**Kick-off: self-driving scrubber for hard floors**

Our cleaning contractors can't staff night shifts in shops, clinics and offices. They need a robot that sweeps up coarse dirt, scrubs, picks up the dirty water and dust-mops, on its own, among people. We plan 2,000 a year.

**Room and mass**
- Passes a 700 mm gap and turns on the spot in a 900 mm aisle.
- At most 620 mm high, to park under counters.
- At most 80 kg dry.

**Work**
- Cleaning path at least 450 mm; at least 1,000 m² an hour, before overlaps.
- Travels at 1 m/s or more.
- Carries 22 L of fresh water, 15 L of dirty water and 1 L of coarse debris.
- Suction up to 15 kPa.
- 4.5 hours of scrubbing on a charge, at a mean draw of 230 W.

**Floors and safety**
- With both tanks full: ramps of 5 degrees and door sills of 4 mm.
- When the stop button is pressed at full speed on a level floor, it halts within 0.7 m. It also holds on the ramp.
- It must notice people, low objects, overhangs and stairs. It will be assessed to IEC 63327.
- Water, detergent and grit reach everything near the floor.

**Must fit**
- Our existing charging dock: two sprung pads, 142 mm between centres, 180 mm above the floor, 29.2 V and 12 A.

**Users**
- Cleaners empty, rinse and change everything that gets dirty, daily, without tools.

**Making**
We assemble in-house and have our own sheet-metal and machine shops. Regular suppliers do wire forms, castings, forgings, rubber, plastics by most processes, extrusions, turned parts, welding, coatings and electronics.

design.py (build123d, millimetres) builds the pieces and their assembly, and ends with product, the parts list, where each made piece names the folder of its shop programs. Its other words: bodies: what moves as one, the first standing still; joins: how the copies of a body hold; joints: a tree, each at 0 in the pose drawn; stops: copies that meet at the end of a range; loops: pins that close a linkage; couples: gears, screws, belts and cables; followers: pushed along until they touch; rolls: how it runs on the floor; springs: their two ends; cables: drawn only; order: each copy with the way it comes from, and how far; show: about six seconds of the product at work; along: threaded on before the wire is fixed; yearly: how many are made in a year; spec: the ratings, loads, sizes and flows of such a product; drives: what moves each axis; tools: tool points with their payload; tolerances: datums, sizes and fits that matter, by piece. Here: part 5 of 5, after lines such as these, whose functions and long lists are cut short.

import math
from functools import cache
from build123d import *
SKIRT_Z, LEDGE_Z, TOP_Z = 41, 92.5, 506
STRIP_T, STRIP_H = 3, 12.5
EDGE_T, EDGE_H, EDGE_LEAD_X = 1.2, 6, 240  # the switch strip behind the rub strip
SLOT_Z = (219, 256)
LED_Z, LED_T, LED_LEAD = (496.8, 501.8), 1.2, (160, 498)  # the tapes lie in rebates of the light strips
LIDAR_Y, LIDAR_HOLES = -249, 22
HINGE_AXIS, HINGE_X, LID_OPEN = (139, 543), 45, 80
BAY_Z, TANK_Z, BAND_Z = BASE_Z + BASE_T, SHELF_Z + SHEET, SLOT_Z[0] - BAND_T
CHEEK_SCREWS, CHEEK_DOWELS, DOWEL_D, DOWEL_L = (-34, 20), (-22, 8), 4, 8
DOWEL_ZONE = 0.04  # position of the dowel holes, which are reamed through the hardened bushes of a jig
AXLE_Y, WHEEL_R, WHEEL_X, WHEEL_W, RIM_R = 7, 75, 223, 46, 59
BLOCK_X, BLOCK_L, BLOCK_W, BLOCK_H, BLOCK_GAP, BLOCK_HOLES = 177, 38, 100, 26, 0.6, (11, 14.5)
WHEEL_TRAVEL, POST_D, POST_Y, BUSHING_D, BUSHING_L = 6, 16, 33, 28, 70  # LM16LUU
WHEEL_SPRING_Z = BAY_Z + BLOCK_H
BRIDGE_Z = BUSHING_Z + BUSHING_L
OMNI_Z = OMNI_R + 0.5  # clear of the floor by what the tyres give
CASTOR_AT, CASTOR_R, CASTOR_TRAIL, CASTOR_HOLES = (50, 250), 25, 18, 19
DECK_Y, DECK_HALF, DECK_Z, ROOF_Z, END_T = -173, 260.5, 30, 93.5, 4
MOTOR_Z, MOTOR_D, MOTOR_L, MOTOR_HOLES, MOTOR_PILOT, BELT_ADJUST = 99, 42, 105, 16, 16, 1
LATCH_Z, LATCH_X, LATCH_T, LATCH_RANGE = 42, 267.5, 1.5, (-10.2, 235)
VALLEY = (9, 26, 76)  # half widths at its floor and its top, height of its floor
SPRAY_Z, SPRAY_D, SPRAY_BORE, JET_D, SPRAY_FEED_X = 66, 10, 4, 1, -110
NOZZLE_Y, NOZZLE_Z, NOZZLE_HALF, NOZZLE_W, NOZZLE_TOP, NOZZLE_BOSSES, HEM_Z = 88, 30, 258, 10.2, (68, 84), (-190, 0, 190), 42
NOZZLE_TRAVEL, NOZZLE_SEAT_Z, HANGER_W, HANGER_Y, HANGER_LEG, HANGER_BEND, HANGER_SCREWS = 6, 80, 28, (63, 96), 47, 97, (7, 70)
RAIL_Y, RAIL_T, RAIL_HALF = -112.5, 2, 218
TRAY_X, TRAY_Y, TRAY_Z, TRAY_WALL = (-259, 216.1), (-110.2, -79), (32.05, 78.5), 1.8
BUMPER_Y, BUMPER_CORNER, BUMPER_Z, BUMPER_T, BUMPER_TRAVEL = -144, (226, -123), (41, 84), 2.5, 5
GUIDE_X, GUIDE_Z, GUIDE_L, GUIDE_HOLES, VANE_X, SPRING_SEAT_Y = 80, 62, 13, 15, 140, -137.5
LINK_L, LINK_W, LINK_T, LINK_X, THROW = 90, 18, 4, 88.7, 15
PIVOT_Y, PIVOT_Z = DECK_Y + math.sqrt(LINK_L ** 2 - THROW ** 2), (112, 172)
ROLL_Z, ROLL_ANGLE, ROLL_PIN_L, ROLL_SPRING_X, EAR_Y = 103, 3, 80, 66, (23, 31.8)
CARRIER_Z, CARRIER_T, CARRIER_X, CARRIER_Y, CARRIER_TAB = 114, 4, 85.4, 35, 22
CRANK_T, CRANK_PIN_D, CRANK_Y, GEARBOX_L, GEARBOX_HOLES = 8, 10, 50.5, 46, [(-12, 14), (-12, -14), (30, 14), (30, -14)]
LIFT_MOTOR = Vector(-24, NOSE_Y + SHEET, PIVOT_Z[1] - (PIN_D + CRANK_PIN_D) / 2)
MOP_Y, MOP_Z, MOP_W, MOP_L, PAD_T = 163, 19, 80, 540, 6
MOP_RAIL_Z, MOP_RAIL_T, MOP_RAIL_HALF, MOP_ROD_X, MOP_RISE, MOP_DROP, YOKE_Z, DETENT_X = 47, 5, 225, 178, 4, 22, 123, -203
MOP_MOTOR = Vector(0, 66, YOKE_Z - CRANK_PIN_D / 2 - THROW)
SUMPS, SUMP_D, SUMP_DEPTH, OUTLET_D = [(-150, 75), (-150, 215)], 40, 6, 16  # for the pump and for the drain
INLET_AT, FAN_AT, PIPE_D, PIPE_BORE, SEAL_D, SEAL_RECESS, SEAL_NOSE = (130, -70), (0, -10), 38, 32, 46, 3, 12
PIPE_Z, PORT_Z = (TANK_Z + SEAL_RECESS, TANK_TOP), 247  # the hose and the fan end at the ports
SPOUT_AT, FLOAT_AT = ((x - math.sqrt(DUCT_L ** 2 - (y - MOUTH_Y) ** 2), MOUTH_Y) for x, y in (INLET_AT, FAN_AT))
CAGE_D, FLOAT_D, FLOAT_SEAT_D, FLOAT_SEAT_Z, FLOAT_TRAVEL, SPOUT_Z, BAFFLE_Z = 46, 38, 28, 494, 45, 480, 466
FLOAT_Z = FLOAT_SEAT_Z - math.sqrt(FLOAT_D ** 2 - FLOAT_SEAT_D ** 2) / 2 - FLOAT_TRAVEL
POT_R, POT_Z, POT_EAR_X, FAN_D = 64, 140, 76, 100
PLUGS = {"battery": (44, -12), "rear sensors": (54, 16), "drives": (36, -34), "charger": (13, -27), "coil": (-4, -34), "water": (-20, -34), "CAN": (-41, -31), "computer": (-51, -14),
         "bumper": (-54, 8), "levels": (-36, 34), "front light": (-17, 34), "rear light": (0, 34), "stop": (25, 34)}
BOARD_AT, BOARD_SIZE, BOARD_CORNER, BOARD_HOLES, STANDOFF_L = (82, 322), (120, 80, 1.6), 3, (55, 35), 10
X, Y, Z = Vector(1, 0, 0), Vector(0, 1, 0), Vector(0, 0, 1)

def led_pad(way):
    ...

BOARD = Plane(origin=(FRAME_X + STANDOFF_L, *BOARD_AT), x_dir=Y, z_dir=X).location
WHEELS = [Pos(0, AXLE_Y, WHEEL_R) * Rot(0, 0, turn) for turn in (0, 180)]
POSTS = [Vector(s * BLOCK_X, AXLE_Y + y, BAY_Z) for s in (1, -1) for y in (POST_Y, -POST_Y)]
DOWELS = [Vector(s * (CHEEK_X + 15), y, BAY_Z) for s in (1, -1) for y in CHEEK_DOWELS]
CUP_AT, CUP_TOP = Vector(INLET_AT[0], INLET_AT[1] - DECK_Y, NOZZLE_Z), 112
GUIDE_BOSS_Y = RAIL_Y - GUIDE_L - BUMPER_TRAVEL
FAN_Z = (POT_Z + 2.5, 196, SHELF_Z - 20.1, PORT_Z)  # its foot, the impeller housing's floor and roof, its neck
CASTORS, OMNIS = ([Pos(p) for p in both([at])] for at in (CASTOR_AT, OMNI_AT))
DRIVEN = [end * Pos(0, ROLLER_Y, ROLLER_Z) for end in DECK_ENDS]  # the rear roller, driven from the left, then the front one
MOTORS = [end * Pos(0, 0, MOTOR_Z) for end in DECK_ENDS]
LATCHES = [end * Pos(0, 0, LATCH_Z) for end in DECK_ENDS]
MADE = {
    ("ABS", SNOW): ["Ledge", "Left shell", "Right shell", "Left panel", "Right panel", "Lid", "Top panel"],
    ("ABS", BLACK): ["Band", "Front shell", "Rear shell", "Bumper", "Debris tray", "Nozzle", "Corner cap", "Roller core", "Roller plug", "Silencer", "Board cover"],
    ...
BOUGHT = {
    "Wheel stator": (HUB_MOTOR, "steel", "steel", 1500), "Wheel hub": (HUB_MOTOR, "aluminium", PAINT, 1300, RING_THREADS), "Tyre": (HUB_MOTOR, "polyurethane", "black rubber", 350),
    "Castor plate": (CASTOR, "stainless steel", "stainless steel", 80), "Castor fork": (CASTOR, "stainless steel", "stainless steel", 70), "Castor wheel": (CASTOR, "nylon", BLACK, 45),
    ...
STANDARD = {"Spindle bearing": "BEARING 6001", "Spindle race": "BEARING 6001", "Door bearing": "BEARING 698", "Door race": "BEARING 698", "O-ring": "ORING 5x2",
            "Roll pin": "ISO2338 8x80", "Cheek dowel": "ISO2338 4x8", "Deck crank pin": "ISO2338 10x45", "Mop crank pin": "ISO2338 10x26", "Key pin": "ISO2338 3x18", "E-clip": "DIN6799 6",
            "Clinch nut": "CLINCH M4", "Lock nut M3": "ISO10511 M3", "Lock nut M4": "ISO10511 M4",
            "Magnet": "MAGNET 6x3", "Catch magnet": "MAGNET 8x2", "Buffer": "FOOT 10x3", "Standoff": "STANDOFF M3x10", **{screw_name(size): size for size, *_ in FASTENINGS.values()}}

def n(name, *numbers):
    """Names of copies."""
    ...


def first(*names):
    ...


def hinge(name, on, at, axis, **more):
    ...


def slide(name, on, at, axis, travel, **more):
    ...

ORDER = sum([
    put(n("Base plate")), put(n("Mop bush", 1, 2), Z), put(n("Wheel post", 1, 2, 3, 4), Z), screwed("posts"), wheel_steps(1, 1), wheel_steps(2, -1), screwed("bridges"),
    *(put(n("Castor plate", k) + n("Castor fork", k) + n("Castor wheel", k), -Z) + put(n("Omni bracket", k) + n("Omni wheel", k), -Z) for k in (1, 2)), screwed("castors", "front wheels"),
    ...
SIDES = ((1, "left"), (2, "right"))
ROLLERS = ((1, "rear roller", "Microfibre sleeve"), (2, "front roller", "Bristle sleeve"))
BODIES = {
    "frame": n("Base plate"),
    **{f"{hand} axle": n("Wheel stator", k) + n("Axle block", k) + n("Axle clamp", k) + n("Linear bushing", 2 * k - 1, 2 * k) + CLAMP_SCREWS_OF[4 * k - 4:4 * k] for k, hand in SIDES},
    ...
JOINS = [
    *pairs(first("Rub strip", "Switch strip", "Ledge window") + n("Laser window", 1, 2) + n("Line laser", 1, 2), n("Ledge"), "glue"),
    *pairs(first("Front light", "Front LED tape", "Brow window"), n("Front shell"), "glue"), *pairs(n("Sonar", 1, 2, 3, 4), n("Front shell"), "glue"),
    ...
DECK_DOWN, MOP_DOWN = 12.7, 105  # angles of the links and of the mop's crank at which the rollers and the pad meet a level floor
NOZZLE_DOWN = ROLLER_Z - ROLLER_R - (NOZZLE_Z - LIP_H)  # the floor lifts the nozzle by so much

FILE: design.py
# Without tools the mop carrier slides out of its rail, the unlatched doors come off with the rollers, and the waste tank lifts off its seals by its handles; they have no joints here
JOINTS = [
    *(slide(f"{hand} axle", "frame", (WHEELS[k - 1] * Pos(BLOCK_X, 0, BUSHING_L / 2)).position, Z, [-WHEEL_TRAVEL, 0]) for k, hand in SIDES),
    *(hinge(f"{hand} wheel", f"{hand} axle", (WHEELS[k - 1] * Pos(WHEEL_X, 0, 0)).position, X) for k, hand in SIDES),
    *(hinge(f"{hand} front wheel", "frame", OMNIS[k - 1].position + Z * OMNI_Z, X) for k, hand in SIDES),
    *(hinge(f"{hand} castor", "frame", CASTORS[k - 1].position + Z * 55, Z) for k, hand in SIDES),
    *(hinge(f"{hand} castor wheel", f"{hand} castor", CASTORS[k - 1].position + Vector(0, CASTOR_TRAIL, CASTOR_R), X) for k, hand in SIDES),
    hinge("deck crank", "frame", LIFT_MOTOR + Y * CRANK_Y, Y, range=[0, 180]),
    # The crank lets the deck down, and at 180 degrees leaves it free to follow dips of 10 mm; here the links lead, as far as the floor, and the crank follows them
    hinge("deck lift", "frame", (0, PIVOT_Y, PIVOT_Z[1]), X, range=[0, DECK_DOWN], holds_by=first("Lift motor", "Lift shaft")),
    hinge("lower links", "frame", (0, PIVOT_Y, PIVOT_Z[0]), X),
    hinge("carrier", "deck lift", (0, DECK_Y, PIVOT_Z[1] + THROW), X),
    hinge("deck", "carrier", (0, DECK_Y, ROLL_Z), Y, range=[-ROLL_ANGLE, ROLL_ANGLE], after={"deck lift": 10}),
    *(hinge(name, "deck", DRIVEN[k - 1].position, X) for k, name, _ in ROLLERS),
    *(hinge(name + " motor", "deck", (MOTORS[k - 1] * Pos(DECK_HALF, 0, 0)).position, X) for k, name, _ in ROLLERS),
    slide("tray", "deck", (0, DECK_Y + TRAY_Y[0], TRAY_Z[0]), -X, [0, 440], comes_out=True, holds_by=["Catch magnet-3", "Tray rail-1"]),
    *(hinge(f"{hand} latch", "deck", (LATCHES[k - 1] * Pos(LATCH_X, 0, 0)).position, X * (3 - 2 * k), range=list(LATCH_RANGE), holds_by=n("O-ring", k) + n("Latch", k)) for k, hand in SIDES),
    slide("bumper", "deck", (0, DECK_Y + GUIDE_BOSS_Y, GUIDE_Z), Y, [0, BUMPER_TRAVEL]),
    slide("nozzle", "deck", (0, DECK_Y + NOZZLE_Y, ROOF_Z), Z, [0, NOZZLE_TRAVEL]),
    hinge("mop lift", "frame", MOP_MOTOR + Y * CRANK_Y, Y, range=[0, 180]),
    slide("mop", "frame", (0, MOP_Y, BAY_Z), -Z, [-MOP_RISE, MOP_DROP]),
    hinge("lidar", "frame", (0, LIDAR_Y, SLOT_Z[0] + 15), Z),
    hinge("fan", "frame", (*FAN_AT, FAN_Z[1]), Z),
    slide("float", "frame", (*FLOAT_AT, FLOAT_Z), Z, [0, FLOAT_TRAVEL], holds_by="load"),
    hinge("lid", "frame", (0, *HINGE_AXIS), -X, range=[0, LID_OPEN], holds_by=first("Hinge foot", "Hinge leaf")),
]


def cable(d, *points, finish="black rubber"):
    """Through these points; a fourth entry names the body that carries the point, if it is not the frame, and a fifth the way in which a clip leads the cable there."""
    spots = [Vector(*point[:3]) for point in points]
    legs = [(b - a).normalized() for a, b in zip(spots, spots[1:])]
    ways = [Vector(point[4] if point[4:] else a + b).normalized() for point, a, b in zip(points, [legs[0], *legs], [*legs, legs[-1]])]
    return {"d": d, "finish": finish, "through": [[(*point, "frame")[3], list(spot), [round(v, 3) for v in way]] for point, spot, way in zip(points, spots, ways)]}


def hose(d, *points):
    return cable(d, *points, finish="grey plastic")


def arch(a, b):
    """Points on a half circle that stands on two points."""
    middle, half = (Vector(a) + Vector(b)) / 2, (Vector(b) - Vector(a)) / 2
    return [tuple(middle - half * math.cos(turn) + Z * half.length * math.sin(turn)) for turn in (math.radians(a) for a in range(15, 180, 30))]


def each_side(d, *points):
    return [cable(d, *((s * x, *rest) for x, *rest in points)) for s in (1, -1)]


def plug(name):
    return tuple((BOARD * Pos(*PLUGS[name], BOARD_SIZE[2] + 4)).position)


def roller_loop(s):
    """A slack loop lets the deck sink and roll."""
    return (s * 205, -90, 152), (s * 190, -116, 122), (s * 165, -120, 116, "frame", X * -s), (s * 140, DECK_Y, MOTOR_Z + 1, "deck", X * s), (s * 155.5, DECK_Y, MOTOR_Z, "deck")


def hub_loop(s):
    axle = "left axle" if s > 0 else "right axle"
    return (s * 156, AXLE_Y, WHEEL_R, axle), (s * 146, AXLE_Y, WHEEL_R + 1, axle, X * -s), (s * 146, AXLE_Y, 150, "frame", (s, 0, 1))


CABLES = [
    cable(8, (-5, 190, 228), (-5, 238, 229), (-5, 264, 239), (-5, 274, 264), (-5, 275, 300), (-6, 278, 373)),  # battery, main switch, fuse, both contactors
    cable(8, (6, 278, 373), (5, 276, 300), (5, 274, 263), (12, 267, 242), (34, 250, 233), (120, 240, 232), (165, 238, 200), (178, 234, 140), (178, 232, 93)),
    cable(8, (182, 204, 93), (184, 200, 125), (184, 172, 152), (176, 124, 152), (168, 104, 135), (168, 102, 121)),
    cable(8, (168, 78, 121), *arch((168, 78, 124), (122, 78, 124)), (122, 78, 121)),
    cable(6, (190, 204, 93), (196, 200, 130), (203, 178, 186), (222, 163, 205), (240, 146, 232), (239, 130, 270), plug("battery")),  # the board, behind the fuse
    cable(6, (5, 190, 228), (30, 205, 232), (120, 205, 231), (170, 186, 220), (205, 170, 214), (232, 160, 220), (236, 142, 248), (234, 134, 274), plug("battery")),  # the return
    cable(3, plug("drives"), (238, 120, 262), (243, 140, 222), (222, 150, 182), (180, 125, 162), (138, 112, 142), (134, 106, 121)),  # precharge
    cable(7, (126, 102, 121), (136, 108, 160), (188, 135, 188), (207, 157, 203), (228, 151, 215), (231, 117, 219)),  # wheel driver
    cable(7, (114, 102, 121), (104, 104, 160), (60, 106, 188), (-120, 120, 196), (-205, 160, 200), (-236, 176, 228), (-236, 176, 275), (-232, 150, 302), (-231, 117, 304)),  # brush driver
    cable(7, (20, 178, 228), (73, 175, 226), (130, 173, 224), (171, 170, 204), (214, 164, 182), (224, 155, 179), (230, 138, 180), (231, 117, 187)),  # the drivers' returns
    cable(7, (10, 170, 228), (-3, 160, 229), (-46, 154, 228), (-139, 158, 223), (-191, 161, 215), (-222, 168, 226), (-230, 174, 255), (-225, 164, 289), (-227, 147, 314), (-231, 117, 336)),
    cable(4, plug("coil"), (240, 78, 260), (249, 84, 215), (246, 88, 165), (222, 84, 126), (202, 86, 110), (188, 88, 108)), cable(4, (148, 90, 108), (142, 90, 108)),  # coils, mirror contacts
    cable(4, (11, 278, 444), (26, 292, 444), (50, 301, 442), (115, 301, 438), (160, 288, 434), (191, 261.5, 430), (214, 225, 426), (227, 186, 412), (234, 174, 360), (238, 164, 314), (239.5, 150, 305), (239.5, 142, 305),
          (243, 124, 318), (242, 111, 342), plug("stop")),
    cable(4, (47, -273, 173.5), (40, -272, 178), (42, -269, 190), (56, -261, 195), (58, -240, 200), (75, -214, 192), (105, -209, 182), (185, -110, 190), (212, -40, 186), (244, -6, 200), (249, 50, 245), (238, 90, 266),
          plug("charger")),
    cable(4, (-47, -273, 173.5), (-40, -272, 178), (-42, -269, 190), (-55, -261, 195), (-50, -240, 201), (40, -210, 203), (80, -214, 184), (108, -209, 175), (187, -108, 183), (213, -36, 181), (245, -4, 194),
          (251, 54, 240), (240, 96, 264), plug("charger")),
    cable(6, *hub_loop(1), (178, -16, 180), (215, -24, 189), (231, -6, 187), (231, 23, 187)),  # hub motors
    cable(6, *hub_loop(-1)[:2], (-132, 34, 140, "frame", (1, 1, 1)), (-100, 56, 156), (-40, 68, 162), (90, 56, 180), (170, 0, 205), (212, -24, 217), (231, -6, 219), (231, 23, 219)),
    cable(5, (-231, 23, 304), (-234, 0, 292), (-237, -6, 250), (-222, -22, 216), (-206, -55, 186), *roller_loop(-1)),  # roller motors
    cable(5, (-231, 37, 295), (-233, 30, 265), (-234, 5, 235), (-220, -18, 200), (-170, 10, 196), (-110, 46, 194), (0, 66, 196), (110, 46, 194), (185, -10, 196), (204, -55, 180), *roller_loop(1)),
    cable(4, (-231, 23, 336), (-231, -5, 325), (-236, -14, 300), (-240, -14, 250), (-220, -32, 224), (-170, -110, 200), (-125, -200, 172), (-97, -220, 165), (-70, -234, 163), (-44, -236, 163)),  # lift motors
    cable(4, (-231, 103, 295), (-233, 108, 268), (-236, 135, 225), (-218, 153, 186), (-150, 115, 165), (-60, 92, 140), (-36, 89, 112), (-20, 89, 104)),
    cable(5, (-231, 81, 295), (-236, 85, 255), (-238, 120, 205), (-218, 150, 177), (-150, 95, 150), (-85, 42, 120), (-46, 16, 118), (-29, 11, 142), (-22, 5, 160)),  # fan
    cable(4, plug("water"), (241, 60, 260), (249, 66, 215), (247, 72, 170), (220, 72, 140), (150, 62, 152), (0, 44, 132), (-90, 62, 112), (-117, 72, 98)),  # pump, valve, ozone cell
    cable(3, (-176, 89, 92), (-177, 96, 92)), cable(3, (-167, 108, 88), (-148, 106, 87), (-128, 104, 86)),
    cable(5, plug("computer"), (232, 14, 305), (230, -4, 311), (221, -30, 326), (209, -65, 340), (207, -125, 368), (140, -185, 384), (65, -214, 385)),
    cable(3, plug("CAN"), (232, 39, 260), (231, 37, 228)),
    cable(3, (-65, -214, 385), (-140, -185, 386), (-207, -125, 400), (-209, -40, 425), (-218, 15, 432), (-231, 50, 400), (-231, 59, 345)),  # CAN to the brush driver
    cable(3, led_pad(-1), (LED_LEAD[0], -220, LED_LEAD[1]), (161, -208, 495), (174, -190, 484), (205, -130, 470), (227, -65, 445), (232, -8, 400), (236, 0, 340), (238, 8, 313), (239, 22, 308), (243, 50, 328), plug("front light")),
    cable(3, led_pad(1), (LED_LEAD[0], 288, LED_LEAD[1]), (164, 284, 496), (186, 266, 484), (209, 234, 466), (224, 190, 440), (232, 180, 380), (238, 168, 314), (239, 147, 301), (244, 110, 318), plug("rear light")),
    cable(4, (0, -241, 477), (0, -218, 480), (6, -204, 450), (16, -214, 402)),  # cameras
    cable(4, (0, -294, 103), (0, -280, 104), (0, -262, 119), (4, -236, 121), (45, -204, 140), (56, -190, 190), (48, -163, 213), (47, -168, 240), (48, -178, 262), (64, -190, 280), (86, -203, 296), (85, -212, 315), (65, -214, 320)),
    cable(3, (0, -238, 219), (2, -232, 208), (28, -180, 207), (41, -161, 217), (41, -170, 245), (38, -180, 266), (16, -208, 285), (16, -214, 302)),  # lidar
    cable(4, (-16, -214, 402), (-12, -211, 426), (32, -202, 456), (58, -191, 488), (61, -190, 506), (72, -186, 517), (100, -180, 515), (160, -166, 508), (210, -100, 508), (210, 30, 508), (150, 80, 508), (50, 105, 508), (8, 124, 516), (0, 118, 532),
          (0, 85, 532, "lid"), (0, 45, 520, "lid"), (0, 19, 519, "lid")),  # screen
    *each_side(3, (92, -156, 238), (74, -148, 240), (54, -165, 250), (52, -177, 262), (70, -192, 290), (86, -208, 325), (65, -214, 341)),  # speakers
    *each_side(3, (114, -257, 175), (112, -240, 178), (97, -222, 186), (66, -200, 205), (50, -158, 210), (43, -157, 225), (43, -176, 250), (42, -184, 270), (24, -208, 286), (19, -214, 302)),  # lasers
    *each_side(3, (118, -256, 175), (126, -236, 178), (180, -130, 205), (208, -70, 214), (226, -56, 214), (241, -54, 213)),
    *each_side(3, (65, -214, 363), (110, -200, 362), (152, -176, 355), (171, -177, 350), (175, -193, 349)),  # sonars
    *each_side(3, (175, -193, 346), (169, -175, 344), (156, -173, 331), (163, -189, 321), (181, -193, 320)),
    cable(3, plug("rear sensors"), (240, 138, 314), (236, 147, 296), (231, 175, 304), (229, 200, 320), (214, 232, 322), (190, 266, 300), (140, 296, 300), (60, 304, 320), (24, 296, 336), (10, 297, 338)),
    cable(3, (0, 293, 332), (0, 284, 300), (0, 283, 256), (30, 280, 240), (90, 270, 236), (111, 275, 234), (116, 290, 234)),
    cable(3, (116, 290, 231), (108, 280, 228), (60, 279, 225), (-60, 279, 225), (-108, 280, 229), (-116, 290, 234)),
    cable(3, plug("levels"), (242, 40, 330), (238, 24, 300), (230, 8, 298), (224, -10, 316), (213, -20, 345), (211, -40, 420), (211, -44, 460), (211, -36, 468)),  # level switches
    cable(3, plug("levels"), (242, 60, 332), (242, 118, 299), (232, 147, 294), (226, 185, 292), (220, 201, 290), (213, 196, 290), (213.5, 172, 288)),
    cable(3, plug("bumper"), (240, 28, 312), (234, 17, 295), (231, -8, 300), (230, -40, 302), (232, -54, 275), (232, -52, 242), (216, -50, 220), (180, -150, 180), (172, -198, 132),
          (150, -206, 118, "frame", -X), (124, -264, 101, "deck", X), (138, -280, 99, "deck"), (140, -287.5, 86, "deck"), (140, -287.5, 65, "deck")),
    cable(3, (EDGE_LEAD_X, -293, LEDGE_Z + STRIP_H / 2), (238, -280, 102), (225, -245, 110), (196, -213, 118), (186, -194, 137), (186, -150, 176), (214, -52, 214), (236, -56, 240), (236, -56, 278), (234, -40, 306), (235, -6, 304),
          (237, 17, 299), (243, 30, 314), plug("bumper")),  # switch strip
    cable(3, (-140, -287.5, 65, "deck"), (-140, -287.5, 88, "deck"), (-125, -278, 97, "deck"), (0, -272, 97, "deck"), (122, -278, 97, "deck"), (138, -287.5, 88, "deck"), (138, -287.5, 65, "deck")),
    hose(PIPE_D, (*INLET_AT, CUP_TOP, "nozzle"), (*INLET_AT, PORT_Z)),  # corrugated, it stretches as the deck sinks
    hose(8, (*SUMPS[1], TANK_Z - SUMP_DEPTH - 14), (*SUMPS[1], 215), (-152, 216, 180), (-158, 226, 156), (-160, 250, 150)),  # drain
    hose(8, (*SUMPS[0], TANK_Z - SUMP_DEPTH - 14), (*SUMPS[0], 220), (-140, 80, 185), (-100, 102, 135), (-88, 104, 99)),  # tank, ozone cell, pump, valve, spray bar
    hose(8, (-114, 104, 99), *arch((-114, 104, 112), (-134, 72, 112)), (-134, 72, 109)),
    hose(8, (-172, 66, 109), *arch((-172, 66, 116), (-184, 108, 116)), (-184, 108, 111)),
    hose(8, (-174, 108, 111), (-164, 100, 152), (-130, 40, 172), (-114, -10, 130), (-113, -48, 103), (-113, -76, 110, "frame", (0, -1, 1)), (SPRAY_FEED_X, DECK_Y, 104, "deck", -Z), (SPRAY_FEED_X, DECK_Y, 84, "deck")),
]


def drive(joint, fixed, moving, k, rated, peak, speed, **more):
    return {"joint": joint, "by": n(fixed, k) + n(moving, k), "rated": rated, "peak": peak, "speed": speed, **more}


def bought(what, material, finish, grams, threads=()):
    return {"bought": what, "material": material, "finish": finish, "grams": grams, **({"threads": threads} if threads else {})}


def dowelled(way, dowels):
    """The dowel holes of a piece, placed from the face on which it seats and from the first of them."""
    spots = [list(p + way) for p in dowels]
    return {"datums": [list(dowels[0] + X * DOWEL_D), spots[0]], "features": [{"at": spot, "position": DOWEL_ZONE} for spot in spots]}


product = {
    "name": "Floor scrubbing robot",
    "yearly": 2000,
    "pieces": {
        **{name: {"folder": name.lower().replace(" ", "_"), "material": material, "finish": finish} for (material, finish), names in MADE.items() for name in names},
        **{name: bought(*row) for name, row in BOUGHT.items()},
        **{name: {"bought": standard} for name, standard in STANDARD.items()},
    },
    "tolerances": {
        "Base plate": dowelled(-Z, DOWELS),
        **{f"{hand.title()} cheek": dowelled(Z, [p for p in DOWELS if p.X * side > 0]) for hand, side in (("left", 1), ("right", -1))},
    },
    "bodies": BODIES,
    "joins": JOINS,
    "joints": JOINTS,
    "stops": [
        {"joint": "lid", "at": 0, "between": ["Lid-1", "Buffer-1"]}, {"joint": "lid", "at": LID_OPEN, "between": ["Hinge leaf-1", "Hinge foot-1"]},
        {"joint": "bumper", "at": 0, "between": ["Guide sleeve-1", "Bumper guide-1"]}, {"joint": "bumper", "at": BUMPER_TRAVEL, "between": ["Bumper-1", "Bumper guide-1"]},
        {"joint": "mop", "at": -MOP_RISE, "between": ["Mop rail-1", "Mop bush-1"]}, {"joint": "mop", "at": MOP_DROP, "between": ["Mop rod-1", "Mop bush-1"]},
        {"joint": "tray", "at": 0, "between": ["Catch magnet-3", "Tray rail-1"]},
        {"joint": "nozzle", "at": 0, "between": ["Guide sleeve-3", "Nozzle hanger-1"]}, {"joint": "nozzle", "at": NOZZLE_TRAVEL, "between": ["Nozzle-1", "Nozzle hanger-1"]},
        *({"joint": "float", "at": at, "between": ["Float ball-1", "Float cage-1"]} for at in (0, FLOAT_TRAVEL)),
        *({"joint": f"{hand} axle", "at": -WHEEL_TRAVEL, "between": n("Axle block", k) + n("Base plate")} for k, hand in SIDES),
        *({"joint": f"{hand} axle", "at": 0, "between": n("Linear bushing", 2 * k) + n("Spring bridge", k)} for k, hand in SIDES),
        *({"joint": f"{hand} latch", "at": at, "between": n("Latch", k) + n("Belt cover", k)} for k, hand in SIDES for at in LATCH_RANGE),
        *({"joint": "deck", "at": s * ROLL_ANGLE, "between": ["Deck housing-1", "Carrier-1"]} for s in (1, -1)),
    ],
    "loops": [{"between": ["lower links", "carrier"], "at": [0, DECK_Y, PIVOT_Z[0] + THROW], "axis": [1, 0, 0]}],
    "couples": [{"follows": name + " motor", "drive": name, "between": n("Small pulley", k) + n("Big pulley", k), "belt": f"Belt-{k}"} for k, name, _ in ROLLERS],
    "followers": [{"joint": "deck crank", "between": ["Deck crank pin-1", "Cross pin-2"], "toward": -1}, {"joint": "mop", "between": ["Yoke-1", "Mop crank pin-1"], "toward": 1}],
    "springs": [
        *({"copy": f"Bumper spring-{k}", "from": ["deck", [x, DECK_Y + RAIL_Y - GUIDE_L, GUIDE_Z]], "to": ["bumper", [x, DECK_Y + SPRING_SEAT_Y, GUIDE_Z]]} for k, x in ((1, GUIDE_X), (2, -GUIDE_X))),
        *({"copy": f"Roll spring-{k}", "from": ["deck", [x, DECK_Y, VALLEY[2]]], "to": ["carrier", [x, DECK_Y, CARRIER_Z]]} for k, x in ((1, ROLL_SPRING_X), (2, -ROLL_SPRING_X))),
        *({"copy": f"Nozzle spring-{k}", "from": ["nozzle", [x, DECK_Y + NOZZLE_Y, NOZZLE_SEAT_Z]], "to": ["deck", [x, DECK_Y + NOZZLE_Y, ROOF_Z]]} for k, x in enumerate(NOZZLE_BOSSES, 1)),
        *({"copy": f"Wheel spring-{k}", "from": ["left axle" if p.X > 0 else "right axle", [p.X, p.Y, WHEEL_SPRING_Z]], "to": ["frame", [p.X, p.Y, BRIDGE_Z]]} for k, p in enumerate(POSTS, 1)),
    ],
    "rolls": {"along": [0, -1, 0], "wheels": [[f"{hand} {wheel}", f"{piece}-{k}"] for wheel, piece in (("wheel", "Tyre"), ("castor wheel", "Castor wheel")) for k, hand in SIDES]},
    "drives": [
        *(drive(f"{hand} wheel", "Wheel stator", "Wheel hub", k, 8, 15, 920, brake=True) for k, hand in SIDES),
        *(drive(name, "Roller motor", "Motor shaft", k, 0.9, 2.2, 4500) for k, name, _ in ROLLERS),
        drive("deck crank", "Lift motor", "Lift shaft", 1, 4, 7, 60, brake=True), drive("mop lift", "Lift motor", "Lift shaft", 2, 4, 7, 60, brake=True),  # their brake is the self-locking worm
        drive("fan", "Fan", "Impeller", 1, 0.05, 0.1, 180000),
    ],
    # Rails: 25.6 V, 80 A from the battery through the main switch; the front contacts charge it with 29.2 V, 12 A through the power board's fuse and diodes.
    # Drive rail 25.6 V, 31 A rated and 58 A peak, on 10 mm2: a 60 A fuse and two contactors in series, then on 6 mm2 the wheel driver (30 A: both hub motors with their brakes,
    # Hall sensors and encoders) and the brush driver (28 A: both roller motors, both lift motors with their absolute encoders, fan); each pair returns to the battery.
    # Each of the stop button's two contacts opens one contactor. The board precharges the rail, and closes neither contactor unless both mirror contacts read open.
    # 25.6 V, 4 A fuse: computer, both converters, and switched pump, valve and contactor coils. 12 V, 2 A: ozone cell, LED tapes.
    # 5 V, 1 A: the board's controller, bumper barriers, switch strip, level switches, rear sonars and laser. A full waste tank or an empty fresh one stops pump and fan.
    # The computer feeds and reads screen, cameras, lidar, the other lasers and sonars and the speakers; CAN links it to the board and both drivers.
    # The spec's 230 W are the mean when scrubbing: fan 80 (it takes 200 W only at 15 kPa), rollers 70, wheels 25, pump and ozone 10, computer, sensors and lights 45.
    # The wheel driver is set to at most 1 m/s, and to brake at no more than 1.2 m/s2.
    # The pump is pulsed to dose the water. Hose cuffs and clips, cable ties, plugs and the edge trim in the frames' windows are not drawn
    "cables": CABLES,
    "order": ORDER,
    "show": [
        {"move": {"deck lift": DECK_DOWN, "nozzle": NOZZLE_DOWN, "mop lift": MOP_DOWN, "lidar": 720}, "seconds": 1.2},
        {"light": True, "move": {"roll": 600, "front roller": 2160, "rear roller": 2160, "fan": 3600, "lidar": 2880}, "seconds": 3, "steady": True},
        {"move": {"deck lift": 0, "nozzle": 0, "mop lift": 0, "lidar": 3600}, "seconds": 1},
        {"move": {"lid": LID_OPEN}, "seconds": 1}, {"move": {"lid": 0}, "seconds": 0.8},
    ],
    "tools": [{"on": "Fresh tank-1", "at": [0, 160, 370], "payload_kg": 22}, {"on": "Waste tank-1", "at": [0, -62, 375], "payload_kg": 15}],
    "spec": {"grams": 70000, "size": [650, 580, 550], "volts": 25.6, "watts": 230, "run_hours": 4.5, "flows": [
        {"of": "water", "bar": 1, "in": [SPRAY_FEED_X, DECK_Y, SPRAY_Z + 20], "out": [25, DECK_Y + 3.9, SPRAY_Z - 2.2], "bore": 0.8},
        {"of": "air", "bar": 0.15, "in": [0, DECK_Y + NOZZLE_Y, NOZZLE_Z + 2], "out": [*INLET_AT, CUP_TOP - 2], "bore": 4},
        {"of": "air", "bar": 0.15, "in": [*INLET_AT, PORT_Z + 2], "out": [FAN_AT[0] + 36, FAN_AT[1], POT_Z + 1.5], "open": {"float": 0}, "shut": {"float": FLOAT_TRAVEL}, "bore": 8}]},
}
